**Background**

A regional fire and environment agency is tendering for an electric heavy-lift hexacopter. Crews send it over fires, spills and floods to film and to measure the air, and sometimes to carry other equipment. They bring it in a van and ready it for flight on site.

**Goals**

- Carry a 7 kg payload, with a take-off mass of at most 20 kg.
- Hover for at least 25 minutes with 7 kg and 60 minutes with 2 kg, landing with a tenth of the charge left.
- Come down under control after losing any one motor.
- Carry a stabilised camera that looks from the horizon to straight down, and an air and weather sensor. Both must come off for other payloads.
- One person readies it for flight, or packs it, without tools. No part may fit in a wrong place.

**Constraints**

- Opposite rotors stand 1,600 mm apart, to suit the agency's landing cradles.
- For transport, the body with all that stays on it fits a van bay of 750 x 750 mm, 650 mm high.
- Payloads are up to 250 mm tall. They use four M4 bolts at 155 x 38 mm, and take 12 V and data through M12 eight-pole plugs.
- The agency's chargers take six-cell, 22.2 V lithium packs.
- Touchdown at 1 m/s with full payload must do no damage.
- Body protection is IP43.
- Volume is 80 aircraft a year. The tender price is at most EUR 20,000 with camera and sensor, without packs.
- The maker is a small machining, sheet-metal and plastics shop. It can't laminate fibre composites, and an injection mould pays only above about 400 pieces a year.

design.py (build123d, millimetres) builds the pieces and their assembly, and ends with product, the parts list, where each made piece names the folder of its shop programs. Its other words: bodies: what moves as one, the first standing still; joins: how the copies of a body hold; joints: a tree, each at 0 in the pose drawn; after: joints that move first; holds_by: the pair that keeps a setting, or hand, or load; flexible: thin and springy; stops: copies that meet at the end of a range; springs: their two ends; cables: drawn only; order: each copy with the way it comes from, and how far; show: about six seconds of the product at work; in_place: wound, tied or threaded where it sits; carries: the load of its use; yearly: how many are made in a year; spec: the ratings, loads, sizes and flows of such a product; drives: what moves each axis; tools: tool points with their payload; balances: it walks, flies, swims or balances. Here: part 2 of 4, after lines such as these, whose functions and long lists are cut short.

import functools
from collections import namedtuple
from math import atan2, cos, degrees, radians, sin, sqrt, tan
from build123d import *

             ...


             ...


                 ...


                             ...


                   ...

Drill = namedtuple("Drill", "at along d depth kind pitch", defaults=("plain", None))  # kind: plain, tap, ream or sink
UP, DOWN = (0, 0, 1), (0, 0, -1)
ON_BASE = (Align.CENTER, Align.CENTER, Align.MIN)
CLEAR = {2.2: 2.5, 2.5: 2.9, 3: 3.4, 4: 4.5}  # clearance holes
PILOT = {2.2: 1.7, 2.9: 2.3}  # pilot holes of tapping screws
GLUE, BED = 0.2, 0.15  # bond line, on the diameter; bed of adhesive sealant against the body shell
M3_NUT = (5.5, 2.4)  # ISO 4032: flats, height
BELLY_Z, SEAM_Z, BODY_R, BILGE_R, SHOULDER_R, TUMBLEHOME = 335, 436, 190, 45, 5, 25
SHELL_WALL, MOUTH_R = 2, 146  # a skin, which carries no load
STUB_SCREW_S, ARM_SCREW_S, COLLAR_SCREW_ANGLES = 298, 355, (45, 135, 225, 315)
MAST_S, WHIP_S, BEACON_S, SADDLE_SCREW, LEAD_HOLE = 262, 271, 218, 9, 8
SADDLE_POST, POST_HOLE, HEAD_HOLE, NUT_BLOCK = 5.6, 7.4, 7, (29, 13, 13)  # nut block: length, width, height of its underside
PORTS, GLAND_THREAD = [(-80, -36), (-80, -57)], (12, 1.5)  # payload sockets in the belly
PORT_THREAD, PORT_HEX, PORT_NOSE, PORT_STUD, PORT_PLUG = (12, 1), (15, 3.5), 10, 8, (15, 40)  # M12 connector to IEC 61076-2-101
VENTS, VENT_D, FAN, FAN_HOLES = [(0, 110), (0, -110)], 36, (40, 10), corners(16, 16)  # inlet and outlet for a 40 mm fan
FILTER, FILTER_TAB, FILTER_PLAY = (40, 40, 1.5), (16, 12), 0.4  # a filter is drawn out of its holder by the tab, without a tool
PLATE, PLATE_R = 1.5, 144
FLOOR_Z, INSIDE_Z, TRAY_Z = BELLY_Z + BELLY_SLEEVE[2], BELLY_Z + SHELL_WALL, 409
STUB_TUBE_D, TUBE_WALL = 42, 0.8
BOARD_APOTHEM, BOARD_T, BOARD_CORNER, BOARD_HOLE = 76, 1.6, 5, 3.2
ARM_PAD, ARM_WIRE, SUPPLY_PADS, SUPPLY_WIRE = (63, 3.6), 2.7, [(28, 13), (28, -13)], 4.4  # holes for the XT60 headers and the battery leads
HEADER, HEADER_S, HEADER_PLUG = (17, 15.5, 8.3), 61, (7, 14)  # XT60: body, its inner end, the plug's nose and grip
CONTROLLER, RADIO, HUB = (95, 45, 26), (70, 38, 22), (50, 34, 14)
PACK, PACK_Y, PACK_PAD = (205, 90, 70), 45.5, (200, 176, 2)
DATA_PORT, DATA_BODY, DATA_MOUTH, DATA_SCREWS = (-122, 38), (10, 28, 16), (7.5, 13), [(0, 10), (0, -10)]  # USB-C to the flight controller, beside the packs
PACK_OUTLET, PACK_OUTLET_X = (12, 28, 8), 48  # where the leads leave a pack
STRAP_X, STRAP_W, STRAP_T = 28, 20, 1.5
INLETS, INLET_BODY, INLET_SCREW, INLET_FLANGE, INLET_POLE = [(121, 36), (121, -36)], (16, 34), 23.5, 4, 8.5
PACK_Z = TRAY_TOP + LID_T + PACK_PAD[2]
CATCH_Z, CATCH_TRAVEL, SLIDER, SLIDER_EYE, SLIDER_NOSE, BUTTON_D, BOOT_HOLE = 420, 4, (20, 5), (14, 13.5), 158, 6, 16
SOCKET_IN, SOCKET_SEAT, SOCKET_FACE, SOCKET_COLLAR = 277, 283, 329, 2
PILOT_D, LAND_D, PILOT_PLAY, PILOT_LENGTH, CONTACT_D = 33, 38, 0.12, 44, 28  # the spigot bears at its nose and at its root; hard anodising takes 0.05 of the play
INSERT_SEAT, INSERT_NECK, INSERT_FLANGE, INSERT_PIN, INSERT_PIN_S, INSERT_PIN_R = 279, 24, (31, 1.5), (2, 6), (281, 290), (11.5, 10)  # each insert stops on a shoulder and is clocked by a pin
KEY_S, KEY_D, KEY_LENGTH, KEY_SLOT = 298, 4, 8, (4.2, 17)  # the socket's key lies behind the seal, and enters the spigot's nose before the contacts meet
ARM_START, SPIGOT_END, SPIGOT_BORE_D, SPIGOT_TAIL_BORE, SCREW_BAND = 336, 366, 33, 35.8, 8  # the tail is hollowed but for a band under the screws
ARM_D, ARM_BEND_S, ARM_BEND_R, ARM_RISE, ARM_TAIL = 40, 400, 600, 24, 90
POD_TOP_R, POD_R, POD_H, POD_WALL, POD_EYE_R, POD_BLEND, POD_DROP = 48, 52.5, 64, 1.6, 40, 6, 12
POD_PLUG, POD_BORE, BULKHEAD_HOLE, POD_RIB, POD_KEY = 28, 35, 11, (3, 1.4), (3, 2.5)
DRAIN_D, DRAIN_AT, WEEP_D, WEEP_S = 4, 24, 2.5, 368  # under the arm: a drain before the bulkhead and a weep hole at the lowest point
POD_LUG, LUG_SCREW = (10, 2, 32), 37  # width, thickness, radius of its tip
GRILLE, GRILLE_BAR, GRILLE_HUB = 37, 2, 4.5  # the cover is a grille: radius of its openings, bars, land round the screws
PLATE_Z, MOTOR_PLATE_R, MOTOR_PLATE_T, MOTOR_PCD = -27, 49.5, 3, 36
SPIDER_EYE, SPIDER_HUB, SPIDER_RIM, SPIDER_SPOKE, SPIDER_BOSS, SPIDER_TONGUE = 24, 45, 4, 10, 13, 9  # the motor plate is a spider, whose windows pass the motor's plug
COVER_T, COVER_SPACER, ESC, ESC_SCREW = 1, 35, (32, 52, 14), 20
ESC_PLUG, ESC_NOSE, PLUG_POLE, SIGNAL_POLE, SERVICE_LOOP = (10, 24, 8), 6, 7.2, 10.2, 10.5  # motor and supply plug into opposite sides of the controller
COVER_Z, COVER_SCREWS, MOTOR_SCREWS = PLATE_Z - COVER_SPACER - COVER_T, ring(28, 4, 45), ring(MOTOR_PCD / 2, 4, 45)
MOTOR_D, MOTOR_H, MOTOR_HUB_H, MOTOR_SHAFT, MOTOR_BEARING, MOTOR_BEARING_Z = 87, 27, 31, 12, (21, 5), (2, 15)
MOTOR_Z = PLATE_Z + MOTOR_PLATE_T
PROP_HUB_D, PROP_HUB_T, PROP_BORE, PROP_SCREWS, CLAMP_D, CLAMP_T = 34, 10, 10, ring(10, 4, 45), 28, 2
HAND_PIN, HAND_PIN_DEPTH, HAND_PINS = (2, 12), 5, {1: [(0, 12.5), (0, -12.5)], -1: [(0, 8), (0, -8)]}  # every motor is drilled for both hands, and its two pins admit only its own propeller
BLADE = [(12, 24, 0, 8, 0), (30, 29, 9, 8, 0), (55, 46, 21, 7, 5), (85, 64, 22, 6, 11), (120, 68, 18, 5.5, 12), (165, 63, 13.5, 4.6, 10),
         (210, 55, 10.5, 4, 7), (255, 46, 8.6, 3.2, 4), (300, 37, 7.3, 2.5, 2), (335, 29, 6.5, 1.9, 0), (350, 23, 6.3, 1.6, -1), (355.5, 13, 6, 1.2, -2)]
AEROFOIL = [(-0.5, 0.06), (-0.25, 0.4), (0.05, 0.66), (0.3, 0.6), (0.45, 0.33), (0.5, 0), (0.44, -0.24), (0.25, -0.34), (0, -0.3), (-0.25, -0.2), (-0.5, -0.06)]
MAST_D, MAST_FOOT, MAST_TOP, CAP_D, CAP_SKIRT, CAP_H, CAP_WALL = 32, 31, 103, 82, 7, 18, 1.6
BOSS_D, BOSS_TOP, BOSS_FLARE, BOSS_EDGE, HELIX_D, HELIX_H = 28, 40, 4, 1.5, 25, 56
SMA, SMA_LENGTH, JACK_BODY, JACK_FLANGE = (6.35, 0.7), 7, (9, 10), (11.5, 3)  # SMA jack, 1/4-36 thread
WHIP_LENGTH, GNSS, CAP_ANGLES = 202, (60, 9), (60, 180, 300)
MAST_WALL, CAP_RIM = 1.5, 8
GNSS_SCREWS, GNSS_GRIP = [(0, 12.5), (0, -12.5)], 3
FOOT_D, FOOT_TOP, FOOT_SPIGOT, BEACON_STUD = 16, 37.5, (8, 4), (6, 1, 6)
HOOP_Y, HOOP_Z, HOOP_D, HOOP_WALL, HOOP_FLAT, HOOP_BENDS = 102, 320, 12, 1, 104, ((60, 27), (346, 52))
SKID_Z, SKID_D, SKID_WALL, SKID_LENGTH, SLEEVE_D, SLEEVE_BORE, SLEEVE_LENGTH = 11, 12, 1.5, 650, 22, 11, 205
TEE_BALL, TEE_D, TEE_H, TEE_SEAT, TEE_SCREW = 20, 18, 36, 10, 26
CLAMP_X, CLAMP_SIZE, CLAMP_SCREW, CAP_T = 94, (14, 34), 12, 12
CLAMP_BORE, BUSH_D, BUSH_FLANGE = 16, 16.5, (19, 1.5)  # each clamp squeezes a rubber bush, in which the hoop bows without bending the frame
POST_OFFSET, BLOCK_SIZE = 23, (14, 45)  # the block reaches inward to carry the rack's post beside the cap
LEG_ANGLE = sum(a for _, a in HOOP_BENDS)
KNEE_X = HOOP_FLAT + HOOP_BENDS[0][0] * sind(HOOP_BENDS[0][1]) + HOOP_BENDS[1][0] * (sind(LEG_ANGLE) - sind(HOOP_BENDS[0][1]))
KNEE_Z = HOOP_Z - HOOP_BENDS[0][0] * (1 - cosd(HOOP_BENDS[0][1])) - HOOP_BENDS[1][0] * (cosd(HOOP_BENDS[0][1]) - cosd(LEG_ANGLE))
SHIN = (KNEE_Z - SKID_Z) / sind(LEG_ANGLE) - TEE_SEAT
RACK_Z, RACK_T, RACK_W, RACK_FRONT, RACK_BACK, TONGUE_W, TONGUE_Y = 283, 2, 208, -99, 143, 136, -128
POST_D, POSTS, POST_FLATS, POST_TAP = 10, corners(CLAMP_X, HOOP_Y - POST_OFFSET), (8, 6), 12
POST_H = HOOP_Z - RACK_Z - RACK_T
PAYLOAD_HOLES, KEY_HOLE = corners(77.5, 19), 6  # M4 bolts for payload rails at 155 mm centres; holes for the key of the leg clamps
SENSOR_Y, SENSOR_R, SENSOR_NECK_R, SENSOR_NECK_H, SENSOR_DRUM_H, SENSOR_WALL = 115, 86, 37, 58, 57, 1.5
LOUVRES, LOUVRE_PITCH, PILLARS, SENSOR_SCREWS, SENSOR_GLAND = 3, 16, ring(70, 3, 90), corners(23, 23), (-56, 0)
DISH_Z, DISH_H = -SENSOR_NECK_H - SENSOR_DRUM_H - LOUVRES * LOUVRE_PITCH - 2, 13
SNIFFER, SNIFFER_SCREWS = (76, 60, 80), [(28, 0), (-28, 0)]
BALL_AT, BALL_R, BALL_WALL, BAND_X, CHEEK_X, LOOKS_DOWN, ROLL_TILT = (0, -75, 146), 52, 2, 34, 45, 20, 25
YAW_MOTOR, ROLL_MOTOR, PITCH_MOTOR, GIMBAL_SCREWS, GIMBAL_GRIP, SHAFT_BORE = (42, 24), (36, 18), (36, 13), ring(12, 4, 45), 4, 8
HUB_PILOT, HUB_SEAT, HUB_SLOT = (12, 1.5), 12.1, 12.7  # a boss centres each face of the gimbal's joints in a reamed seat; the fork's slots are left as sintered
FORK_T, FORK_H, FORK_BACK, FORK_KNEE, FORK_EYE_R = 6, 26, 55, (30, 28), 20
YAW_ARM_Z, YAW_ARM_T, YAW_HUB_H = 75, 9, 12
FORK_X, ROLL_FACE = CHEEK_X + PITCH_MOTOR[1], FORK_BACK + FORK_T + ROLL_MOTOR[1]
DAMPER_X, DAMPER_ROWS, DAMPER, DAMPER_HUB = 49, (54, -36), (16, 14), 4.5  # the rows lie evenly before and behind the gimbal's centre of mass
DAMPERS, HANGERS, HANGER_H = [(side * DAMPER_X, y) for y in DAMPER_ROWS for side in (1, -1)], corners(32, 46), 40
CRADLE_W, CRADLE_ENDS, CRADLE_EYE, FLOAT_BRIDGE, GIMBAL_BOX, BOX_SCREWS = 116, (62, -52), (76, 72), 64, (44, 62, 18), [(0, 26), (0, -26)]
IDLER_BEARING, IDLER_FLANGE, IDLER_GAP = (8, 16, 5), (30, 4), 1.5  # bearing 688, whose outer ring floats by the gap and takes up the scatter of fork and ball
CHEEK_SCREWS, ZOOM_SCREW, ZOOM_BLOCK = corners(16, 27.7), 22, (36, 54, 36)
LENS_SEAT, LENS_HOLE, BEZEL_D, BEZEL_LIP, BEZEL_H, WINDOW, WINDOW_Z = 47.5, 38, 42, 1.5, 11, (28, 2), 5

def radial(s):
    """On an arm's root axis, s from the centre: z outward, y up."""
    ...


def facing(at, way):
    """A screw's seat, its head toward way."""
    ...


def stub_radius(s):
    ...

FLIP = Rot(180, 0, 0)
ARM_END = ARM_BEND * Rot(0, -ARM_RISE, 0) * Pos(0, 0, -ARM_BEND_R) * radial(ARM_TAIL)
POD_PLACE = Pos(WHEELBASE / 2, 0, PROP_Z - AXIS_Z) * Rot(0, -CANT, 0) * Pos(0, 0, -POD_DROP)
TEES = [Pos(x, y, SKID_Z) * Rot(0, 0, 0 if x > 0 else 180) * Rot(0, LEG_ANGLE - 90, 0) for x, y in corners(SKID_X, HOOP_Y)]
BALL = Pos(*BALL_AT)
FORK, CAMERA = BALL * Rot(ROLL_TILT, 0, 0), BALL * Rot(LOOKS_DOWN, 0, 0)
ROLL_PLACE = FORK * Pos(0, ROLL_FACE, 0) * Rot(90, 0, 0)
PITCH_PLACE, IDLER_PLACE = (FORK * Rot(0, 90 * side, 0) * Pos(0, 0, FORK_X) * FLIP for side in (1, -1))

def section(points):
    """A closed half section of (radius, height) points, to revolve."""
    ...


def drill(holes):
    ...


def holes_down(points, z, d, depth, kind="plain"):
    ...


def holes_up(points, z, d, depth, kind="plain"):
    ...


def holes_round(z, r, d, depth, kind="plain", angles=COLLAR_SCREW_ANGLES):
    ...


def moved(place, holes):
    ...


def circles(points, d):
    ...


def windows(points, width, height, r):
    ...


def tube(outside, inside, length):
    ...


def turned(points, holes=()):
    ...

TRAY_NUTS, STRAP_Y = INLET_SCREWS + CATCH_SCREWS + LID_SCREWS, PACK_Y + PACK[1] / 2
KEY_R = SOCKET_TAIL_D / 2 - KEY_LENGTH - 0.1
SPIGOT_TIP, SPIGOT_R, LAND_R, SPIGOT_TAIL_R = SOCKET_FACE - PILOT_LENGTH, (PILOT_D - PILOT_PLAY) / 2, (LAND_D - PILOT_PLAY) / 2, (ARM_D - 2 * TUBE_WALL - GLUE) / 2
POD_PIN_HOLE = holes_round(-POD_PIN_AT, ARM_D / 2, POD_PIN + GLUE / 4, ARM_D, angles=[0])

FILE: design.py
POD_DRAIN = holes_round(-DRAIN_AT, ARM_D / 2, DRAIN_D, 5, angles=[270])
ARM_HOLES = moved(radial(0), holes_round(ARM_SCREW_S, ARM_D / 2, CLEAR[2.5], 2) + holes_round(WEEP_S, ARM_D / 2, WEEP_D, 2, angles=[270])) + moved(ARM_END, POD_PIN_HOLE + POD_DRAIN)


def make_arm_tube():
    with BuildPart() as arm:
        with BuildLine(Plane.XZ):
            Line((ARM_START, 0), (ARM_BEND_S, 0))
            JernArc((ARM_BEND_S, 0), (1, 0), ARM_BEND_R, ARM_RISE)
            PolarLine((ARM_BEND_S + ARM_BEND_R * sind(ARM_RISE), ARM_BEND_R * (1 - cosd(ARM_RISE))), ARM_TAIL, ARM_RISE)
        with BuildSketch(Plane.YZ.offset(ARM_START)):
            Circle(ARM_D / 2)
            Circle(ARM_D / 2 - TUBE_WALL, mode=Mode.SUBTRACT)
        sweep()
        drill(ARM_HOLES)
    return arm.part


POD_NOSE, PLUG_R = POD_PLACE.inverse() * ARM_END * Pos(0, 0, GLUE), SPIGOT_TAIL_R - 0.05


def pod_skin(inset):
    """The barrel, from its rim down, with the neck toward the arm; inset gives the inner face. The cones at its ends shut off the mould."""
    rim, heel = (POD_TOP_R - inset, -0.2 * inset), (POD_EYE_R, inset - POD_H)
    with BuildPart() as skin:
        with BuildSketch(Plane.XZ):
            with BuildLine():
                Spline(rim, (POD_R - 1.3 - inset, -18), (POD_R - inset, -38), (POD_R - 1.5 - inset, 9 - POD_H + inset / 3), heel, tangents=((0.25, -1), (-1, -0.12)))
                Polyline(heel, (POD_EYE_R - 0.2, -POD_H - 0.1 - inset), (0, -POD_H - 3 - inset), (0, 3 + inset), (rim[0] - 0.2, 0.1 + inset), rim)
            make_face()
        revolve(axis=Axis.Z)
        with Locations(POD_NOSE):
            Cylinder(POD_BORE / 2 if inset else ARM_D / 2, 45, align=ON_BASE)
        fillet(max(skin.faces().filter_by(GeomType.CYLINDER)[0].edges(), key=lambda e: e.center().X), POD_BLEND + 1.5 * inset)
        # the plug that is bonded in the arm ends in a bulkhead for the leads' seal
        r, tip, hole = (POD_BORE / 2 if inset else PLUG_R), inset - POD_PLUG, BULKHEAD_HOLE / 2
        end = [(0, -POD_PLUG - 9), (hole, -POD_PLUG - 9), (hole, tip - 4.9), (r, tip - 0.5), (r, 0)] if inset else [(0, tip - 7), (hole, tip - 4.9), (r - 0.6, tip), (r, tip + 2), (r, -GLUE), (ARM_D / 2, 0)]
        add(turned([*end, (0, 0)]).moved(POD_NOSE))
    return skin.part


LUG_HOLES = holes_up([(0, LUG_SCREW), (0, -LUG_SCREW)], PLATE_Z - POD_LUG[1] - 1, CLEAR[3], POD_LUG[1] + 1)


def pod_moulding():
    """The left half as it leaves the mould."""
    low, high, seat, (depth, root) = PLATE_Z - 0.05, MOTOR_Z + 0.05, MOTOR_PLATE_R + GLUE / 2, POD_RIB
    with BuildPart() as room:
        add(pod_skin(POD_WALL))
        # two tapered ribs and a key hold the motor plate
        with BuildPart(mode=Mode.SUBTRACT):
            revolve(section([(POD_R, low - root), (seat, low - root), (seat - depth, low - root + 0.3), (seat - depth, low - 0.3), (seat, low),
                             (seat, high), (seat - depth, high + 0.3), (seat - depth, high + root - 0.3), (seat, high + root), (POD_R, high + root)]), Axis.Z)
            with Locations((0, seat - POD_KEY[1], low - 0.5)):
                Box(POD_KEY[0], POD_KEY[1] + 1, high - low + 1, align=(Align.CENTER, Align.MIN, Align.MIN))
            with Locations((-POD_R, 0, PLATE_Z)):
                Box(2 * POD_BLEND + 20, ARM_D + 2 * POD_BLEND, 20, mode=Mode.SUBTRACT)
            # the plate is screwed to a drafted lug in each half, and so ties the halves together
            with BuildSketch(Plane.XZ.offset(-POD_R)):
                with Locations((0, PLATE_Z - POD_LUG[1] / 2 - 0.05)):
                    Rectangle(POD_LUG[0], POD_LUG[1] + 0.1)
            extrude(amount=POD_R - POD_LUG[2], taper=0.5)
    with BuildPart() as half:
        add(pod_skin(0))
        add(room.part, mode=Mode.SUBTRACT)
        split(bisect_by=Plane.XZ, keep=Keep.BOTTOM)
        drill(moved(POD_PLACE.inverse() * ARM_END, POD_PIN_HOLE + POD_DRAIN))
    return half.part


def make_pod_left():
    with BuildPart() as half:
        add(pod_moulding())
        drill(LUG_HOLES[:1])
    return half.part


def make_pod_right():
    with BuildPart() as half:
        add(mirror(make_pod_left(), about=Plane.XZ, mode=Mode.PRIVATE))
    return half.part


MOTOR_PLATE_HOLES = holes_down(COVER_SCREWS, MOTOR_PLATE_T, CLEAR[3], MOTOR_PLATE_T, "sink") + holes_up([h.at[:2] for h in LUG_HOLES], 0, 3, MOTOR_PLATE_T, "tap")


def make_motor_plate():
    rim = MOTOR_PLATE_R - SPIDER_RIM
    with BuildSketch() as openings:
        Circle(rim)
        circles([(0, 0)], SPIDER_HUB)
        with PolarLocations(rim, 4, 45):
            Rectangle(2 * rim, SPIDER_SPOKE, mode=Mode.SUBTRACT)
        with Locations((0, rim), (0, -rim)):
            SlotCenterToCenter(2 * (rim - LUG_SCREW), SPIDER_TONGUE, rotation=90, mode=Mode.SUBTRACT)
        circles(COVER_SCREWS, SPIDER_BOSS)
        fillet(openings.vertices().filter_by(lambda v: abs(Vector(v).length - rim) < 0.1 and abs(v.Y) > 1), MOTOR_PLATE_T / 2)
        fillet(openings.vertices().filter_by(lambda v: abs(Vector(v).length - SPIDER_HUB / 2) < 0.1 and abs(v.Y) > 1), MOTOR_PLATE_T / 2)
    with BuildPart() as plate:
        with BuildSketch():
            Circle(MOTOR_PLATE_R)
            add(openings.sketch, mode=Mode.SUBTRACT)
            circles([(0, 0)], SPIDER_EYE)
            circles(MOTOR_SCREWS, CLEAR[4])
            windows([(0, side * MOTOR_PLATE_R) for side in (1, -1)], POD_KEY[0] + 0.3, 2 * POD_KEY[1] + 0.6, 0.3)
        extrude(amount=MOTOR_PLATE_T)
        drill(MOTOR_PLATE_HOLES)
    return plate.part


def make_pod_cover():
    """A grille, which lets the air that the bell draws pass the controller's fins and the windings, and lets rain out."""
    with BuildSketch() as slots:
        Circle(GRILLE)
        Rectangle(ESC[0], ESC[1] - 2, mode=Mode.SUBTRACT)
        circles(COVER_SCREWS, 2 * GRILLE_HUB)
        with PolarLocations(GRILLE, 8, 0):
            Rectangle(GRILLE * 2, GRILLE_BAR, mode=Mode.SUBTRACT)
    with BuildPart() as cover:
        with BuildSketch():
            Circle(POD_EYE_R - 0.6)
            add(slots.sketch, mode=Mode.SUBTRACT)
            circles(COVER_SCREWS + [(0, ESC_SCREW), (0, -ESC_SCREW)], CLEAR[3])
        extrude(amount=COVER_T)
    return cover.part


def make_prop_clamp():
    with BuildPart() as clamp:
        with BuildSketch():
            Circle(CLAMP_D / 2)
            circles(PROP_SCREWS, CLEAR[3])
            circles([(0, 0)], 4)
        extrude(amount=CLAMP_T)
    return clamp.part


# ---- Antenna mounts; each sits on a stub's cone
SADDLE_SCREWS, BUSH_Z = [(SADDLE_SCREW, 0), (-SADDLE_SCREW, 0)], stub_radius(MAST_S - LEAD_HOLE / 2 - 1)
CAP_HOLES = holes_round(MAST_TOP + CAP_SKIRT / 2, CAP_D / 2, CLEAR[2.2], CAP_WALL + 0.1, angles=CAP_ANGLES)


def bed(s):
    add(turned([(0, -25), *[(stub_radius(s + u) + BED, u) for u in (-25, 25)], (0, 25)]).moved(radial(0)), mode=Mode.SUBTRACT)


def saddle():
    """Two posts reach through the shell and stand on the stub's tube; the hole between them passes a lead's plug."""
    bed(MAST_S)
    with Locations(*[(x, y, STUB_TUBE_D / 2 - 1) for x, y in SADDLE_SCREWS]):
        Cylinder(SADDLE_POST / 2, MAST_FOOT - STUB_TUBE_D / 2 + 1, align=ON_BASE)
    Cylinder(STUB_TUBE_D / 2, 2 * MAST_D, rotation=(0, 90, 0), mode=Mode.SUBTRACT)
    drill(holes_down(SADDLE_SCREWS, MAST_FOOT, CLEAR[3], 12) + holes_down([(0, 0)], MAST_FOOT, LEAD_HOLE, 10) + holes_down([(0, 0)], BUSH_Z + 1.3, LEAD_HOLE + 3, 5))


def make_nut_block():
    """Bonded inside a stub's tube before this goes in, with the two nuts of a saddle"""
    length, width, low = NUT_BLOCK
    with BuildPart() as block:
        Cylinder(STUB_TUBE_D / 2 - TUBE_WALL - GLUE / 2, length, rotation=(0, 90, 0))
        with Locations((0, 0, low)):
            Box(length, width, STUB_TUBE_D, align=ON_BASE, mode=Mode.INTERSECT)
        with BuildSketch(Plane.XY.offset(low)):
            with Locations(*SADDLE_SCREWS):
                RegularPolygon((M3_NUT[0] + GLUE) / 2, 6, major_radius=False, rotation=30)
        extrude(amount=M3_NUT[1] + 0.6, mode=Mode.SUBTRACT)
        drill(holes_up(SADDLE_SCREWS, low, CLEAR[3], 10) + holes_up([(0, 0)], low, LEAD_HOLE + 1, 10))
    return block.part


def make_mast():
    r, rim, top = MAST_D / 2, CAP_D / 2 - CAP_WALL - 0.2, MAST_TOP
    with BuildPart() as mast:
        revolve(section([(LEAD_HOLE / 2, 17), (r, 17), (r, top - 9), (r + 3, top - 5), (CAP_D / 2 - 4, top - 2), (CAP_D / 2, top - 1), (CAP_D / 2, top), (rim, top), (rim, top + CAP_SKIRT - 0.5),
                         (rim - MAST_WALL, top + CAP_SKIRT - 0.5), (rim - MAST_WALL, top), (GNSS[0] / 2 - 4, top), (r + 2, top - 5 + MAST_WALL), (r - MAST_WALL, top - 8.5), (r - MAST_WALL, MAST_FOOT), (LEAD_HOLE / 2, MAST_FOOT)]), Axis.Z)
        saddle()
        with Locations(*[(x, y, top - 15) for x, y in GNSS_SCREWS]):
            Cylinder(3, 15, align=ON_BASE)
        with PolarLocations(rim - (CAP_RIM + 1) / 2, len(CAP_ANGLES), CAP_ANGLES[0]):
            with Locations((0, 0, top)):
                Box(CAP_RIM - 1, 6, CAP_SKIRT - 0.5, align=ON_BASE)
        drill([h._replace(d=PILOT[2.2], depth=CAP_RIM + 2.5) for h in CAP_HOLES] + holes_down(GNSS_SCREWS, top, PILOT[2.2], 8))
    return mast.part


def make_mast_cap():
    def crown(inset, mode):
        with BuildSketch(Plane.XZ) as half:
            with BuildLine():
                Polyline((0, MAST_TOP + CAP_H - inset), (0, MAST_TOP), (CAP_D / 2 - inset, MAST_TOP), (CAP_D / 2 - inset, MAST_TOP + CAP_SKIRT))
                Spline((CAP_D / 2 - inset, MAST_TOP + CAP_SKIRT), (CAP_D / 2 - 10 - inset / 2, MAST_TOP + CAP_H - 3.5 - inset), (0, MAST_TOP + CAP_H - inset), tangents=((0, 1), (-1, 0)))
            make_face()
        revolve(half.sketch, Axis.Z, mode=mode)
    with BuildPart() as cap:
        crown(0, Mode.ADD)
        crown(CAP_WALL, Mode.SUBTRACT)
        drill(CAP_HOLES)
    return cap.part


def make_antenna_boss():
    with BuildPart() as boss:
        with BuildSketch(Plane.XZ) as outline:
            with BuildLine():
                Polyline((BOSS_D / 2, BOSS_TOP - 3), (BOSS_D / 2, BOSS_TOP), (0, BOSS_TOP), (0, 17), (BOSS_D / 2 + BOSS_FLARE, 17))
                TangentArc((BOSS_D / 2, BOSS_TOP - 3), (BOSS_D / 2 + BOSS_FLARE, 17), tangent=(0, -1))
            make_face()
            fillet(outline.vertices().group_by(Axis.Y)[-1].sort_by(Axis.X)[-1], BOSS_EDGE)
        revolve(axis=Axis.Z)
        saddle()
        drill(holes_up(SADDLE_SCREWS, MAST_FOOT, 6.2, BOSS_TOP - MAST_FOOT) + holes_down([(0, 0)], BOSS_TOP, JACK_BODY[0] + GLUE, JACK_BODY[1] + 0.5))
    return boss.part


def make_beacon_foot():
    low = stub_radius(BEACON_S) - SHELL_WALL
    with BuildPart() as foot:
        with Locations((0, 0, low - 1)):
            Cylinder(FOOT_D / 2, FOOT_TOP - low + 1, align=ON_BASE)
        bed(BEACON_S)
        with Locations((0, 0, low)):
            Cylinder(FOOT_SPIGOT[0] / 2, FOOT_TOP - low, align=ON_BASE)
        drill(holes_up([(0, 0)], low, FOOT_SPIGOT[1], FOOT_TOP - low) + holes_down([(0, 0)], FOOT_TOP, BEACON_STUD[0] + 1, BEACON_STUD[2] + 0.5))
    return foot.part


# ---- Landing gear
HOOP_HOLES = [h for tee in TEES[:2] for h in moved(Pos(0, -HOOP_Y, 0) * tee, holes_round(TEE_SCREW, HOOP_D / 2, CLEAR[3], HOOP_D, angles=[0]))]
SKID_HOLES = [Drill((SKID_D / 2, y, 0), (-1, 0, 0), CLEAR[3], SKID_D) for y in (HOOP_Y, -HOOP_Y)]


def make_leg_hoop():
    (r1, a1), (r2, a2) = HOOP_BENDS
    with BuildPart() as hoop:
        with BuildLine(Plane.XZ):
            Line((0, HOOP_Z), (HOOP_FLAT, HOOP_Z))
            JernArc((HOOP_FLAT, HOOP_Z), (1, 0), r1, -a1)
            JernArc((HOOP_FLAT + r1 * sind(a1), HOOP_Z - r1 * (1 - cosd(a1))), polar(1, -a1), r2, -a2)
            PolarLine((KNEE_X, KNEE_Z), SHIN, -LEG_ANGLE)
        with BuildSketch(Plane.YZ):
            with Locations((0, HOOP_Z)):
                Circle(HOOP_D / 2)
                Circle(HOOP_D / 2 - HOOP_WALL, mode=Mode.SUBTRACT)
        sweep()
        mirror(about=Plane.YZ)
        drill(HOOP_HOLES)
    return hoop.part


BLOCK_H = BELLY_Z - HOOP_Z
BLOCK_HOLES = holes_down([(0, -POST_OFFSET)], BLOCK_H, CLEAR[4], BLOCK_H) + holes_down([(0, y) for y in (-CLAMP_SCREW, 0, CLAMP_SCREW)], BLOCK_H, 4, BLOCK_H, "tap")
CAP_SCREW_HOLES = holes_down([(0, -CLAMP_SCREW), (0, CLAMP_SCREW)], CAP_T, CLEAR[4], CAP_T)


def clamp_half(size, height, holes):
    """One half of a hoop clamp: the tube lies along x, and the split faces down."""
    with BuildPart() as half:
        with BuildSketch():
            with Locations((0, CLAMP_SIZE[1] / 2)):
                Rectangle(*size, align=(Align.CENTER, Align.MAX))
        extrude(amount=height)
        Cylinder(CLAMP_BORE / 2, CLAMP_SIZE[0], rotation=(0, 90, 0), mode=Mode.SUBTRACT)
        drill(holes)
    return half.part


def make_hoop_block():
    return clamp_half(BLOCK_SIZE, BLOCK_H, BLOCK_HOLES)


def make_hoop_cap():
    return clamp_half(CLAMP_SIZE, CAP_T, CAP_SCREW_HOLES)


TEE_OUTSIDE = [(TEE_D / 2 - 0.5, TEE_H), (TEE_D / 2, TEE_H - 0.5), (TEE_D / 2, TEE_SCREW - 5), (TEE_BALL / 2, 7), (TEE_BALL / 2, -6), (TEE_BALL / 2 - 3, -9)]
TEE_BORE = HOOP_D + GLUE / 2
TEE_HOLES = [Drill((0, -TEE_BALL / 2, 0), (0, 1, 0), SKID_D + GLUE / 2, TEE_BALL),
             *[h for z, r in ((0, TEE_BALL / 2), (TEE_SCREW, TEE_D / 2)) for h in holes_round(z, r, CLEAR[3], r - 4, angles=[0]) + holes_round(z, r, 3, r - 4, "tap", [180])]]


def make_skid_tee():
    return turned([(0, TEE_SEAT), (TEE_BORE / 2, TEE_SEAT), (TEE_BORE / 2, TEE_H), *TEE_OUTSIDE, (0, TEE_OUTSIDE[-1][1])], TEE_HOLES)


def make_skid():
    with BuildPart() as skid:
        add(tube(SKID_D, SKID_D - 2 * SKID_WALL, SKID_LENGTH).moved(facing((0, -SKID_LENGTH / 2, 0), (0, 1, 0))))
        drill(SKID_HOLES)
    return skid.part


def make_skid_sleeve():
    return tube(SLEEVE_D, SLEEVE_BORE, SLEEVE_LENGTH)


# ---- Payload rack and air sensor
POST_OUTSIDE = [(POST_D / 2 - 0.5, 0), (POST_D / 2, 0.5), (POST_D / 2, POST_H - 0.5), (POST_D / 2 - 0.5, POST_H)]


def make_rack_post():
    with BuildPart() as post:
        revolve(section([(0, 0), *POST_OUTSIDE, (0, POST_H)]), Axis.Z)
        with Locations(*[(side * (POST_FLATS[0] + POST_D) / 2, 0, POST_H) for side in (1, -1)]):  # flats for a spanner
            Box(POST_D, POST_D, 2 * POST_FLATS[1], mode=Mode.SUBTRACT)
        drill([h for d, depth in ((4, POST_TAP), (3.3, POST_TAP + 2)) for h in holes_up([(0, 0)], 0, d, depth) + holes_down([(0, 0)], POST_H, d, depth)])
    return post.part


def make_rack_plate():
    with BuildPart() as plate:
        with BuildSketch() as outline:
            with Locations((0, RACK_FRONT)):
                Rectangle(RACK_W, RACK_BACK - RACK_FRONT, align=(Align.CENTER, Align.MIN))
                Rectangle(TONGUE_W, RACK_FRONT - TONGUE_Y, align=(Align.CENTER, Align.MAX))
            fillet(outline.vertices(), 5)
            circles(POSTS + PAYLOAD_HOLES, CLEAR[4])
            circles([(x, y) for x in (CLAMP_X, -CLAMP_X) for y in (CLAMP_SCREW - HOOP_Y, HOOP_Y - CLAMP_SCREW, HOOP_Y + CLAMP_SCREW)], KEY_HOLE)
            circles([(x, y + BALL_AT[1]) for x, y in HANGERS] + [(x, y + SENSOR_Y) for x, y in SENSOR_SCREWS], CLEAR[3])
            windows([(0, -104)], 38, 8, 3)
            windows([(x, -100) for x in (-53, 53)], 14, 30, 4)
            windows([(x, -62) for x in (-36, 36)], 44, 30, 5)
            windows(corners(80, 46.5), 22, 41, 5)
            windows([(x, 0) for x in (-80, 80)], 22, 24, 5)
            windows([(x, y) for x in (-32, 32) for y in (3, 57)], 48, 38, 6)
            windows([(x, 119) for x in (-61, 61)], 48, 26, 6)
        extrude(amount=RACK_T)
    return plate.part


def make_sensor_shield():
    r, w, roof = SENSOR_R, SENSOR_WALL, -SENSOR_NECK_H
    eave = roof - SENSOR_DRUM_H
    with BuildPart() as shield:
        revolve(section([(10, 0), (SENSOR_NECK_R, 0), (SENSOR_NECK_R, roof), (r - 4, roof), (r - 1, roof - 1), (r, roof - 4), (r - 2, eave + 5), (r, eave), (r - w, eave), (r - 2 - w, eave + 5),
                         (r - w, roof - 4), (r - 4, roof - w), (SENSOR_NECK_R - w, roof - w), (SENSOR_NECK_R - w, -2), (10, -2)]), Axis.Z)
        for k in range(1, LOUVRES + 1):
            z, out = eave - k * LOUVRE_PITCH, r - k
            top = z + LOUVRE_PITCH - 1
            revolve(section([(67, top), (out - 3.5, top), (out - 3, z + 4), (out, z), (out - w - 0.5, z), (out - 4.5, z + 4), (out - 5, top - w), (67, top - w)]), Axis.Z)
        with Locations(*[(x, y, DISH_Z) for x, y in PILLARS]):
            Cylinder(3.5, roof - DISH_Z - w / 2, align=ON_BASE)
        with Locations(*[(x, y, -14) for x, y in SENSOR_SCREWS]):
            Cylinder(3.7, 13, align=ON_BASE)
        drill(holes_down(SENSOR_SCREWS, 0, PILOT[2.9], 14) + holes_up(PILLARS, DISH_Z, PILOT[2.9], 13) + holes_down([SENSOR_GLAND], roof, GLAND_THREAD[0] + 0.3, w))
    return shield.part


def make_sensor_dish():
    r, w = SENSOR_R - LOUVRES - 3, SENSOR_WALL
    with BuildPart() as dish:
        revolve(section([(0, 0), (r - 3, 0), (r, 2 - DISH_H), (r - 2, -DISH_H), (r - 3, -DISH_H), (r - 3 - w, -2), (0, -2)]), Axis.Z)
        drill(holes_down(PILLARS + SNIFFER_SCREWS, 0, CLEAR[3], 2))
    return dish.part


# ---- Gimbal
def make_damper_cradle():
    back, front = CRADLE_ENDS
    with BuildPart() as plate:
        with BuildSketch() as outline:
            with Locations((0, (back + front) / 2)):
                Rectangle(CRADLE_W, back - front)
            fillet(outline.vertices().group_by(Axis.Y)[0], 22)
            fillet(outline.vertices().group_by(Axis.Y)[-1], 8)
            windows([(0, 0)], *CRADLE_EYE, 12)
            windows([(0, back)], 2 * HANGERS[0][0] - 14, 2 * (back - HANGERS[0][1] - 4), 5)
            circles(DAMPERS + HANGERS, CLEAR[3])
        extrude(amount=PLATE)
    return plate.part


def hub_seat(place, depth):
    return moved(place, holes_down([(0, 0)], 0, HUB_SEAT, depth, "ream"))


def lead_in(seats):
    for h in seats:
        add(Solid.make_cone(h.d / 2 + 0.3, h.d / 2, 0.3, Plane(origin=h.at, z_dir=h.along)), mode=Mode.SUBTRACT)


GIMBAL_PLATE_SEAT = hub_seat(FLIP, PLATE)


def make_gimbal_plate():
    """An H, whose side bars pass the hangers with room to sway."""
    with BuildPart() as plate:
        with BuildSketch() as outline:
            Rectangle(2 * DAMPER_X, FLOAT_BRIDGE)
            with Locations(*[(side * DAMPER_X, sum(DAMPER_ROWS) / 2) for side in (1, -1)]):
                SlotCenterToCenter(DAMPER_ROWS[0] - DAMPER_ROWS[1], DAMPER[0], rotation=90)
            fillet(outline.vertices().filter_by(lambda v: abs(abs(v.Y) - FLOAT_BRIDGE / 2) < 0.1), 3)
            windows([(side * 34, 0) for side in (1, -1)], 14, 38, 5)
            circles(DAMPERS + BOX_SCREWS, CLEAR[3])
            circles(GIMBAL_SCREWS, CLEAR[2.5])
        extrude(amount=PLATE)
        drill(GIMBAL_PLATE_SEAT)
    return plate.part


def motor_seat(place, thickness):
    """Counterbored holes for a gimbal motor whose face lies on place, with the piece behind it."""
    drill(moved(place, holes_down(GIMBAL_SCREWS, 0, CLEAR[2.5], GIMBAL_GRIP) + holes_down(GIMBAL_SCREWS, -GIMBAL_GRIP, 5.2, thickness - GIMBAL_GRIP + 0.1)))


def yaw_arm_line(depth):
    """The yaw arm's side view, depth in from its inner face: under the yaw motor, at the elbow, behind the roll motor."""
    z, u = YAW_ARM_Z + depth, ROLL_FACE + depth
    return [(0, z), ((u - z * sind(ROLL_TILT)) / cosd(ROLL_TILT), z), polar(u, ROLL_TILT)]


YAW_ARM_FACES = [(Pos(0, 0, YAW_ARM_Z + YAW_HUB_H), YAW_HUB_H), (BALL.inverse() * ROLL_PLACE, YAW_ARM_T)]
YAW_ARM_SEATS = [h for place, _ in YAW_ARM_FACES for h in hub_seat(place, 2 * HUB_PILOT[1])]


def make_yaw_arm():
    r, roll = YAW_MOTOR[0] / 2, YAW_ARM_FACES[1][0]
    inner, middle, outer = (yaw_arm_line(d) for d in (0, YAW_ARM_T / 2, YAW_ARM_T))
    with BuildPart() as arm:
        with BuildSketch(Plane.YZ):
            with BuildLine():
                FilletPolyline(*inner, radius=6)
                FilletPolyline(*outer, radius=6 + YAW_ARM_T)
                Line(inner[0], outer[0])
                Line(inner[2], outer[2])
            make_face()
        extrude(amount=r - 0.5, both=True)
        with Locations((0, 0, YAW_ARM_Z)):
            Cylinder(r, YAW_HUB_H, align=ON_BASE)
        with Locations(roll * FLIP):
            Cylinder(r, YAW_ARM_T, align=ON_BASE)
        # the leads are laid into an open channel between the two hollow shafts
        with BuildLine(Plane.YZ):
            FilletPolyline(*middle, radius=6 + YAW_ARM_T / 2)
        with BuildSketch(Plane.XZ):
            with Locations((0, middle[0][1] - 1)):
                Rectangle(6, YAW_ARM_T - 1)
        sweep(mode=Mode.SUBTRACT)
        for place, thickness in YAW_ARM_FACES:
            motor_seat(place, thickness)
            drill(moved(place, holes_down([(0, 0)], 0, HUB_PILOT[0], thickness - 1.5)))
        drill(YAW_ARM_SEATS)
        lead_in(YAW_ARM_SEATS)
    return arm.part


def fork_line(depth):
    """Half of the fork's plan, depth out from its inner face."""
    return [(0, FORK_BACK + depth), (FORK_KNEE[0] + 0.4 * depth, FORK_BACK + depth), (FORK_X + depth, FORK_KNEE[1] + 0.4 * depth), (FORK_X + depth, 0)]


def fork_band(inner, outer):
    with BuildSketch() as band:
        with BuildLine():
            a, b = fork_line(inner), fork_line(outer)
            FilletPolyline(*a, radius=14 + inner)
            FilletPolyline(*b, radius=14 + outer)
            Line(a[0], b[0])
            Line(a[3], b[3])
        make_face()
    return band.sketch


FORK_FACE = Pos(0, FORK_BACK + FORK_T, 0) * Rot(-90, 0, 0)
FORK_SEAT = hub_seat(FORK_FACE, FORK_T)

def make_camera_fork():
    seats, roll = [FORK.inverse() * p for p in (PITCH_PLACE, IDLER_PLACE)], FORK_FACE
    with BuildPart() as fork:
        extrude(fork_band(0, FORK_T), FORK_H / 2, both=True)
        mirror(about=Plane.YZ)
        with Locations(*[p * FLIP for p in seats]):
            Cylinder(FORK_EYE_R, FORK_T, align=ON_BASE)
        with Locations(roll * FLIP):
            Cylinder(ROLL_MOTOR[0] / 2, FORK_T, align=ON_BASE)
        # the ball slides in past a lead-in; its two bosses run loosely in slots, and its own bearings line it up as the screws close
        with BuildPart(mode=Mode.SUBTRACT):
            with Locations(*seats):
                add(turned([(FORK_EYE_R - 1, 0), (FORK_EYE_R + 0.1, 0), (FORK_EYE_R + 0.1, -1.1)]))
            split(bisect_by=Plane.XZ)
        with BuildSketch(Plane.YZ):
            with Locations((-FORK_EYE_R, 0)):
                SlotCenterToCenter(2 * FORK_EYE_R, HUB_SLOT)
        extrude(amount=FORK_X + HUB_PILOT[1] + 0.5, both=True, mode=Mode.SUBTRACT)
        extrude(fork_band(-1, FORK_T - 2), 2.5, both=True, mode=Mode.SUBTRACT)  # cable groove
        for place in (*seats, roll):
            motor_seat(place, FORK_T)
        drill(FORK_SEAT + moved(seats[0], holes_down([(0, 0)], 0, SHAFT_BORE + 2, FORK_T - 2)))
        lead_in(FORK_SEAT)
    return fork.part


def make_ball_band():
    with BuildPart() as band:
        Sphere(BALL_R, rotation=(0, 90, 0))
        Box(2 * BAND_X, 2 * LENS_SEAT + 20, 2 * BALL_R + 2, mode=Mode.INTERSECT)
        with BuildPart(mode=Mode.SUBTRACT):
            Sphere(BALL_R - BALL_WALL, rotation=(0, 90, 0))
            with Locations((0, 7.5 - LENS_SEAT, 0)):
                Cylinder(BEZEL_D / 2, 20, rotation=(90, 0, 0), align=ON_BASE, mode=Mode.SUBTRACT)
            with Locations(*[(x, 1.2 * y, 1.2 * z) for x in (BAND_X - 4, 4 - BAND_X) for y, z in CHEEK_SCREWS]):
                Cylinder(9.6, 8, rotation=(0, 90, 0), mode=Mode.SUBTRACT)
        split(bisect_by=Plane.XZ.offset(LENS_SEAT), keep=Keep.BOTTOM)
        drill([Drill((0, -LENS_SEAT, 0), (0, 1, 0), LENS_HOLE, 8)] + [Drill((s * BAND_X, y, z), (-s, 0, 0), PILOT[2.2], 8) for s in (1, -1) for y, z in CHEEK_SCREWS])
    return band.part


CHEEK_SEAT, ZOOM_POSTS, CHEEK_HUB = BAND_X + 3, [(ZOOM_SCREW, 0), (-ZOOM_SCREW, 0)], hub_seat(Pos(0, 0, CHEEK_X), GIMBAL_GRIP)


def make_ball_cheek():
    """Along the pitch axis z; the lens looks along x."""
    def at(z, r=BALL_R): return (sqrt(r * r - z * z), z)
    room, floor, side = BALL_R - BALL_WALL, CHEEK_X - GIMBAL_GRIP, ZOOM_BLOCK[0] / 2
    with BuildPart() as cheek:
        with BuildSketch(Plane.XZ):
            with BuildLine():
                RadiusArc(at(CHEEK_X), at(BAND_X), BALL_R)
                Polyline(at(BAND_X), (28, BAND_X), (28, floor), (HUB_SEAT / 2, floor), (HUB_SEAT / 2, CHEEK_X), at(CHEEK_X))
            make_face()
        revolve(axis=Axis.Z)
        with BuildSketch(Plane.XY.offset(BAND_X)):  # two tongues centre it in the band
            Circle(at(BAND_X, room)[0] - 0.2)
            Circle(32, mode=Mode.SUBTRACT)
            Rectangle(2 * BALL_R, 24, mode=Mode.INTERSECT)
        extrude(amount=-1.5)
        with Locations(*[(x, y, side) for x, y in ZOOM_POSTS]):
            Cylinder(4.2, floor - side, align=ON_BASE)
        drill(holes_up(ZOOM_POSTS, side, CLEAR[2.5], GIMBAL_GRIP) + holes_up(ZOOM_POSTS, side + GIMBAL_GRIP, 5.2, 30) + holes_up(GIMBAL_SCREWS, floor, CLEAR[2.5], GIMBAL_GRIP)
              + holes_up(CHEEK_SCREWS, BAND_X, CLEAR[2.2], 3) + holes_up(CHEEK_SCREWS, CHEEK_SEAT, 4.8, 10))
        lead_in(CHEEK_HUB)
    return cheek.part


BEZEL_OUTSIDE = [(BEZEL_D / 2, 0), (BEZEL_D / 2, BEZEL_LIP), ((LENS_HOLE - GLUE) / 2, BEZEL_LIP), ((LENS_HOLE - GLUE) / 2, BEZEL_H - 0.5), ((LENS_HOLE - GLUE) / 2 - 0.5, BEZEL_H)]
BEZEL_BORE = [(BEZEL_D / 2 - 2.5, 0), ((WINDOW[0] + GLUE) / 2, WINDOW_Z - 1), ((WINDOW[0] + GLUE) / 2, WINDOW_Z + WINDOW[1]), (WINDOW[0] / 2 - 2, WINDOW_Z + WINDOW[1]), (WINDOW[0] / 2 - 2, BEZEL_H)]


def make_lens_bezel():
    return turned(BEZEL_OUTSIDE + BEZEL_BORE[::-1])


IDLER_H = PITCH_MOTOR[1] - IDLER_GAP
IDLER_SEAT = PITCH_MOTOR[1] - IDLER_FLANGE[1] - IDLER_GAP - IDLER_BEARING[2]
IDLER_R = (IDLER_BEARING[1] + 0.03) / 2  # a slip fit
HUB_BOSS = [(HUB_PILOT[0] / 2 - 0.3, -HUB_PILOT[1]), (HUB_PILOT[0] / 2, 0.3 - HUB_PILOT[1]), (HUB_PILOT[0] / 2, 0)]
IDLER_BORE = [(IDLER_FLANGE[0] / 2 + 0.5, IDLER_H), (IDLER_FLANGE[0] / 2 + 0.5, IDLER_SEAT + IDLER_BEARING[2]), (IDLER_R + 0.3, IDLER_SEAT + IDLER_BEARING[2]),
              (IDLER_R, IDLER_SEAT + IDLER_BEARING[2] - 0.3), (IDLER_R, IDLER_SEAT - IDLER_GAP), (5, IDLER_SEAT - IDLER_GAP), (5, -HUB_PILOT[1])]
IDLER_HOLES = holes_up(GIMBAL_SCREWS, 0, 2.5, IDLER_SEAT + IDLER_BEARING[2], "tap")


def make_idler_housing():
    return turned([*HUB_BOSS, (PITCH_MOTOR[0] / 2, 0), (PITCH_MOTOR[0] / 2, IDLER_H), *IDLER_BORE], IDLER_HOLES)


TRUNNION_H = IDLER_FLANGE[1] + IDLER_GAP + IDLER_BEARING[2]
JOURNAL_R = (IDLER_BEARING[0] - 0.03) / 2  # a slip fit for retaining compound
TRUNNION = [(JOURNAL_R - 0.4, TRUNNION_H), (JOURNAL_R, TRUNNION_H - 0.4), (JOURNAL_R, IDLER_FLANGE[1] + IDLER_GAP), (5, IDLER_FLANGE[1] + IDLER_GAP),
            (5, IDLER_FLANGE[1]), (IDLER_FLANGE[0] / 2, IDLER_FLANGE[1]), (IDLER_FLANGE[0] / 2, 0)]
TRUNNION_HOLES = holes_up(GIMBAL_SCREWS, 0, 2.5, IDLER_FLANGE[1], "tap")


def make_pitch_trunnion():
    return turned([(0, TRUNNION_H), *TRUNNION, *HUB_BOSS[::-1], (0, -HUB_PILOT[1])], TRUNNION_HOLES)


# ---- Bought: rotor drive
MOTOR_TAPS, BELL_TAPS = holes_up(MOTOR_SCREWS, 0, 4, 6), holes_down(PROP_SCREWS, MOTOR_HUB_H, 3, 8)


def make_motor_base():
    seat = MOTOR_BEARING[0] / 2
    low, high = MOTOR_BEARING_Z[0] + MOTOR_BEARING[1], MOTOR_BEARING_Z[1]
    with BuildPart() as base:
        revolve(section([(seat, 0), (36, 0), (36, 2.5), (23, 4), (23, 6), (13, 6), (13, 9), (27, 9), (27, 15), (13, 15), (13, 20), (seat, 20), (seat, high), (seat - 1.5, high), (seat - 1.5, low), (seat, low)]), Axis.Z)
        drill(MOTOR_TAPS + holes_up(ring(28, 8), 0, 11, 6) + holes_up(ring(20, 8, 22.5), 9, 10, 6))
    return base.part


def make_motor_stator():
    """36 wound teeth on a laminated ring."""
    with BuildPart() as stator:
        add(tube(60, 54, 8).moved(Pos(0, 0, 8)))
        with PolarLocations(34, 36):
            with Locations((0, 0, 12)):
                Box(9, 4.4, 14)
        add(tube(80, 77, 8).moved(Pos(0, 0, 8)))
    return stator.part


def make_motor_bell():
    """Spoked bell with 42 magnets, the shaft and the propeller's centring boss."""
    r, shaft = MOTOR_D / 2, MOTOR_SHAFT / 2 - 0.02
    with BuildPart() as bell:
        revolve(section([(3, 0.8), (shaft + 1.2, 0.8), (shaft + 1.2, 1.9), (shaft, 1.9), (shaft, 20.1), (shaft + 1.2, 20.1), (shaft + 1.2, 21.5), (15, 21.5), (15, MOTOR_H - 3), (r - 3, MOTOR_H - 5), (r - 1.2, MOTOR_H - 8),
                         (r - 1.2, 5), (r, 5), (r, MOTOR_H - 3), (r - 3, MOTOR_H - 2), (15, MOTOR_H), (15, MOTOR_HUB_H), (PROP_BORE / 2 - 0.02, MOTOR_HUB_H), (PROP_BORE / 2 - 0.02, MOTOR_HUB_H + 4), (3, MOTOR_HUB_H + 4)]), Axis.Z)
        with BuildSketch(Plane.XY.offset(20)) as vents:
            Circle(r - 3.5)
            Circle(17, mode=Mode.SUBTRACT)
            with PolarLocations(r / 2, 6):
                Rectangle(r, 7, mode=Mode.SUBTRACT)
            fillet(vents.vertices(), 2)
        extrude(amount=10, mode=Mode.SUBTRACT)
        with PolarLocations(r - 2, 42):
            with Locations((0, 0, 12)):
                Box(2, 4.8, 10)
        drill(BELL_TAPS + holes_down(HAND_PINS[1] + HAND_PINS[-1], MOTOR_HUB_H, HAND_PIN[0] + GLUE / 4, HAND_PIN_DEPTH))
    return bell.part


def make_motor_bearing():
    return tube(MOTOR_BEARING[0], MOTOR_SHAFT, MOTOR_BEARING[1])


def make_propeller(hand):
    """hand 1 turns anticlockwise from above, -1 clockwise."""
    def aerofoil(r, chord, angle, thick, sweep):
        points = [Vector(r, hand * ((u * chord - sweep) * cosd(angle) - v * thick * sind(angle)), PROP_HUB_T / 2 - 1 + (u * chord - sweep) * sind(angle) + v * thick * cosd(angle)) for u, v in AEROFOIL]
        return Wire([Edge.make_spline(points, parameters=list(range(len(points)))), Edge.make_line(points[-1], points[0])])
    blade = Solid.make_loft([aerofoil(*row) for row in BLADE])
    with BuildPart() as propeller:
        Cylinder(PROP_HUB_D / 2, PROP_HUB_T, align=ON_BASE, rotation=(0, 0, 90))
        with PolarLocations(0, 2):
            add(blade)
        drill(holes_up(PROP_SCREWS, 0, 3.2, PROP_HUB_T) + holes_up([(0, 0)], 0, PROP_BORE, PROP_HUB_T)
              + holes_up(HAND_PINS[hand], 0, HAND_PIN[0] + 0.3, HAND_PIN[1] - HAND_PIN_DEPTH + 0.5))
    return propeller.part


def case(size, r, holes=()):
    with BuildPart() as box:
        with BuildSketch():
            RectangleRounded(*size[:2], r)
        extrude(amount=size[2])
        chamfer(box.edges().group_by(Axis.Z)[-1], min(r / 2, 4))
        drill(holes)
    return box.part


ESC_TAPS, ESC_PLUG_Z = holes_up([(0, ESC_SCREW), (0, -ESC_SCREW)], 0, 3, 6), ESC_PLUG[2] / 2 + 1
PLUG_GRIP = 0.04
CONTACTS = [(-6, -3, 4), (6, -3, 4), (-4, 7, 1.6), (0, 7, 1.6), (4, 7, 1.6)]  # two power and three signal contacts


def plug_nose(side, cut):
    """Cut corners key the controller's two plugs: the upper ones the supply's, the lower ones the motor's."""
    with BuildSketch(Plane.YZ.offset(side * ESC[0] / 2)) as nose:
        with Locations((0, ESC_PLUG_Z)):
            Rectangle(ESC_PLUG[1] - 2 - cut, ESC_PLUG[2] - 2 - cut)
        chamfer(nose.vertices().group_by(Axis.Y)[-1 if side > 0 else 0], 2)
    return nose.sketch


def make_speed_controller():
    with BuildPart() as esc:
        add(case(ESC, 3, ESC_TAPS))
        with Locations(*[(0, y, ESC[2]) for y in range(-20, 21, 5)]):
            Box(ESC[0], 2, 4, mode=Mode.SUBTRACT)
        for side in (1, -1):
            extrude(plug_nose(side, PLUG_GRIP), -side * ESC_NOSE, mode=Mode.SUBTRACT)
    return esc.part


def make_controller_plug(side):
    with BuildPart() as plug:
        extrude(plug_nose(side, 0), -side * ESC_NOSE)
        with Locations((side * (ESC[0] + ESC_PLUG[0]) / 2, 0, ESC_PLUG_Z)):
            Box(*ESC_PLUG)
    return plug.part


def keyway(r, start, length, width=INSERT_PIN[0] + 0.05, side=-1):
    with Locations((0, side * (r - 0.2 + CONTACT_D / 2), start)):
        Box(width, CONTACT_D, length, align=ON_BASE, mode=Mode.SUBTRACT)


def make_arm_receptacle():
    """Its sockets float by 0.2 and have lead-ins."""
    r, neck = CONTACT_D / 2 - 0.05, INSERT_NECK / 2
    with BuildPart() as insert:
        revolve(section([(0, SOCKET_IN - 2), (neck, SOCKET_IN - 2), (neck, INSERT_SEAT), (r, INSERT_SEAT), (r, SOCKET_SEAT), (0, SOCKET_SEAT)]), Axis.Z)
        keyway(INSERT_PIN_R[0], SOCKET_IN - 2, SOCKET_SEAT - SOCKET_IN + 2)
        drill([Drill((x, y, SOCKET_SEAT), DOWN, d, 6.5) for x, y, d in CONTACTS])
        for x, y, d in CONTACTS:
            with Locations((x, y, SOCKET_SEAT - 0.5)):
                Cone(d / 2, d / 2 + 0.5, 0.5, align=ON_BASE, mode=Mode.SUBTRACT)
    return insert.part


def make_arm_plug():
    r, rim, face = CONTACT_D / 2 - 0.05, INSERT_FLANGE[0] / 2, SPIGOT_TIP - INSERT_FLANGE[1]
    with BuildPart() as plug:
        revolve(section([(0, face), (rim, face), (rim, SPIGOT_TIP), (r, SPIGOT_TIP), (r, SPIGOT_TIP + 10), (0, SPIGOT_TIP + 10)]), Axis.Z)
        keyway(INSERT_PIN_R[1], SPIGOT_TIP + 2, 8)
        keyway(KEY_R, face, INSERT_FLANGE[1] + 10, KEY_SLOT[0] + 0.4, 1)
        for x, y, d in CONTACTS:
            with Locations((x, y, SOCKET_SEAT - 6)):
                add(make_dowel(d - 0.04, face - SOCKET_SEAT + 7))
    return plug.part


def make_arm_header():
    with BuildPart() as header:
        with Locations((HEADER_S, 0, 0)):
            Box(*HEADER, align=(Align.MIN, Align.CENTER, Align.MIN))
        extrude(xt60_nose(PLUG_GRIP), HEADER_PLUG[0], mode=Mode.SUBTRACT)
        with Locations(*[(ARM_PAD[0], side * ARM_PAD[1], -BOARD_T - 1) for side in (1, -1)]):
            Cylinder(ARM_WIRE / 2 - 0.05, BOARD_T + 1, align=ON_BASE)
    return header.part


def xt60_nose(cut=0):
    """Two cut corners key the plug."""
    with BuildSketch(Plane.YZ.offset(HEADER_S + HEADER[0] - HEADER_PLUG[0])) as nose:
        with Locations((0, HEADER[2] / 2)):
            Rectangle(HEADER[1] - 2 - cut, HEADER[2] - 2 - cut)
        chamfer(nose.vertices().group_by(Axis.X)[0], 2)
    return nose.sketch


def make_header_plug():
    with BuildPart() as plug:
        extrude(xt60_nose(), HEADER_PLUG[0])
        with Locations((HEADER_S + HEADER[0], 0, 0)):
            Box(HEADER_PLUG[1], *HEADER[1:], align=(Align.MIN, Align.CENTER, Align.MIN))
    return plug.part


# ---- Bought: avionics, supply and antennas
def make_flight_controller():
    with BuildPart() as unit:
        add(case(CONTROLLER, 4))
        with Locations(*[(side * CONTROLLER[0] / 2, y, 14) for y in (-13, 0, 13) for side in (1, -1)]):
            Box(3, 10, 5, mode=Mode.SUBTRACT)
    return unit.part


def make_radio():
    with BuildPart() as unit:
        add(case(RADIO, 3))
        with BuildSketch(Plane.XY.offset(RADIO[2])):
            Circle(15)
            Circle(6, mode=Mode.SUBTRACT)
            with PolarLocations(10, 7):
                Rectangle(12, 1.5, rotation=25, mode=Mode.SUBTRACT)
        extrude(amount=-5, mode=Mode.SUBTRACT)
    return unit.part


def make_signal_hub():
    return case(HUB, 3)


def make_battery_pack():
    with BuildPart() as pack:
        add(case(PACK, 10))
        with Locations((PACK_OUTLET_X, 0, PACK[2])):
            Box(*PACK_OUTLET, align=ON_BASE)
    return pack.part


def make_body_fan():
    side, h = FAN
    with BuildPart() as fan:
        with BuildSketch():
            RectangleRounded(side, side, 4)
            circles([(0, 0)], side - 2)
            circles(FAN_HOLES, CLEAR[3])
            Circle(10)
        extrude(amount=h)
        with PolarLocations(side / 3, 4, 45):
            Box(side / 3, 2, 1.5, align=ON_BASE)
        with PolarLocations(14, 7):
            with Locations((0, 0, 6)):
                Box(9, 9, 0.8, rotation=(35, 0, 0))
    return fan.part


def make_vent_filter():
    """Its mesh, under 1 mm, isn't drawn"""
    with BuildPart() as guard:
        with BuildSketch():
            RectangleRounded(*FILTER[:2], 1.5)
            with Locations((0, FILTER[1] / 2)):
                RectangleRounded(FILTER_TAB[0], 2 * FILTER_TAB[1], 3)
            circles([(0, 0)], VENT_D)
            with GridLocations(6, 0, 5, 1):
                Rectangle(1.2, VENT_D + 2)
        extrude(amount=FILTER[2])
    return guard.part


DATA_TAPS = holes_down(DATA_SCREWS, 0, 3, 6)


def make_data_port():
    with BuildPart() as port:
        with BuildSketch():
            RectangleRounded(*DATA_BODY[:2], 4)
        extrude(amount=-DATA_BODY[2])
        with BuildSketch():
            SlotOverall(8.4, 2.6, rotation=90)  # USB type C receptacle
        extrude(amount=-6.2, mode=Mode.SUBTRACT)
        drill(DATA_TAPS)
    return port.part


def make_payload_socket():
    r, nose = GLAND_THREAD[0] / 2, PORT_HEX[1] + PORT_NOSE
    with BuildPart() as socket:
        revolve(section([(0, -PORT_STUD), (r, -PORT_STUD), (r, nose), (4.2, nose), (4.2, nose - 7), (0, nose - 7)]), Axis.Z)
        add(hexagon(*PORT_HEX, []))
    return socket.part


def make_payload_plug():
    r, h, seat = PORT_PLUG[0] / 2, PORT_PLUG[1], PORT_NOSE - 1
    return turned([(PORT_THREAD[0] / 2, 0), (r, 0), (r, 13), (r - 1, 14), (r - 1, h - 12), (4, h), (0, h), (0, seat), (PORT_THREAD[0] / 2, seat)])


def make_battery_strap():
    low, high = TRAY_Z, PACK_Z + PACK[2]
    with BuildPart() as strap:
        with BuildSketch(Plane.YZ):
            with Locations((0, (low + high) / 2)):
                RectangleRounded(2 * (STRAP_Y + STRAP_T), high - low + 2 * STRAP_T, STRAP_T + 1)
                RectangleRounded(2 * STRAP_Y, high - low, 1, mode=Mode.SUBTRACT)
        extrude(amount=STRAP_W / 2, both=True)
    return strap.part


def make_battery_inlet():
    with BuildPart() as inlet:
        with BuildSketch():
            RectangleRounded(INLET_BODY[0], 2 * INLET_SCREW + 8, 3)
            circles([(0, INLET_SCREW), (0, -INLET_SCREW)], CLEAR[3])
        extrude(amount=INLET_FLANGE)
        with Locations((0, 0, -8)):
            add(case((*INLET_BODY, 20), 1.2))
        with Locations((0, 0, 2)):
            Box(INLET_BODY[0] - 3, INLET_BODY[1] - 3, 10, align=ON_BASE, mode=Mode.SUBTRACT)
    return inlet.part


def make_battery_plug():
    with BuildPart() as plug:
        with Locations((0, 0, 2)):
            Box(INLET_BODY[0] - 3 + PLUG_GRIP, INLET_BODY[1] - 3 + PLUG_GRIP, 10, align=ON_BASE)
        with Locations((0, 0, 12)):
            add(case((INLET_BODY[0] - 1, INLET_BODY[1] - 1, 16), 2))
    return plug.part


def make_gnss_receiver():
    return turned([(0, 0), (GNSS[0] / 2, 0), (GNSS[0] / 2, GNSS[1] - 2), (GNSS[0] / 2 - 4, GNSS[1]), (0, GNSS[1])],
                  holes_up(GNSS_SCREWS, 0, CLEAR[2.2], GNSS_GRIP) + holes_up(GNSS_SCREWS, GNSS_GRIP, 5, GNSS[1]))


def make_antenna_jack():
    r, h, rim, t = JACK_BODY[0] / 2, JACK_BODY[1] + JACK_FLANGE[1], JACK_FLANGE[0] / 2, JACK_FLANGE[1]
    return turned([(0, -SMA_LENGTH), (SMA[0] / 2, -SMA_LENGTH), (SMA[0] / 2, 0), (rim, 0), (rim, t), (r, t), (r, h), (0, h)])


SMA_TAP = holes_up([(0, 0)], 0, SMA[0], SMA_LENGTH + 1)


def make_helix_antenna():
    r = HELIX_D / 2
    return turned([(0, 0), (r + 0.7, 0), (r + 0.7, 12), (r, 14), (r - 0.3, HELIX_H - 2), (r - 2, HELIX_H), (0, HELIX_H)], SMA_TAP)


def make_whip_antenna():
    return turned([(0, 0), (4.8, 0), (4.8, 9), (4, 9), (4, 11), (5.5, 12), (5.5, 47), (4.8, 48), (4.8, 61), (5.5, 62), (5, 119), (2.5, WHIP_LENGTH - 1), (1.5, WHIP_LENGTH), (0, WHIP_LENGTH)], SMA_TAP)


def make_beacon():
    r, tip = BEACON_STUD[0] / 2, -BEACON_STUD[2]
    return turned([(0, tip), (r, tip), (r, 0), (FOOT_D / 2, 0), (11.5, 1), (11.5, 15), (10.5, 16), (10.5, 21), (8, 24), (0, 25)])


def make_button_boot():
    """Keeps rain out where a finger pushes the catch's slider"""
    r, lip = BOOT_HOLE / 2 + 0.1, -SHELL_WALL - 0.3
    return turned([(0, 5.4), (4, 5.4), (6.6, 3.6), (7.3, 1), (r + 1.4, 1), (r + 1.4, 0), (r, 0), (r, lip), (r + 0.3, lip), (r - 0.5, lip - 1), (6.5, lip - 1), (6.5, 1), (5.9, 3.1), (3.7, 4.6), (0, 4.6)])


def make_bush(hole, bore, length, squeeze=0.1):
    r = hole / 2 + squeeze
    return turned([(bore / 2, 1), (r + 1, 1), (r + 1, 0), (r, 0), (r, 0.5 - length), (r - 0.4, -length), (bore / 2, -length)])


POD_LEADS = [(-2.1, -1.2, 3.4), (2.1, -1.2, 3.4), (0, 2.6, 2.2)]


def make_pod_bush():
    """Grips each of the three leads in a hole of its own."""
    with BuildPart() as bush:
        add(make_bush(BULKHEAD_HOLE, 0, 3.5, 0.4))
        drill([Drill((x, -y, 1), DOWN, d, 5) for x, y, d in POD_LEADS])
    return bush.part


def make_hoop_bush():
    bore, r, rim, inner = HOOP_D / 2 - 0.1, BUSH_D / 2, BUSH_FLANGE[0] / 2, CLAMP_SIZE[0] / 2
    end = [(r, inner), (rim, inner), (rim, inner + BUSH_FLANGE[1]), (bore, inner + BUSH_FLANGE[1])]
    return turned(end + [(x, -z) for x, z in end[::-1]])


def make_skid_plug():
    r = SKID_D / 2 - SKID_WALL + 0.3
    return turned([(0, -3), (4, -3), (SKID_D / 2, -1.5), (SKID_D / 2, 0), (r, 0), (r, 9), (r - 1, 10), (0, 10)])


# ---- Bought: payload
SNIFFER_TAPS, BOX_TAPS = holes_up(SNIFFER_SCREWS, 0, 3, 7), holes_up(BOX_SCREWS, 0, 3, 6)
DAMPER_TAPS = holes_up([(0, 0)], 0, 3, DAMPER_HUB - 0.4) + holes_down([(0, 0)], DAMPER[1], 3, DAMPER_HUB - 0.4)
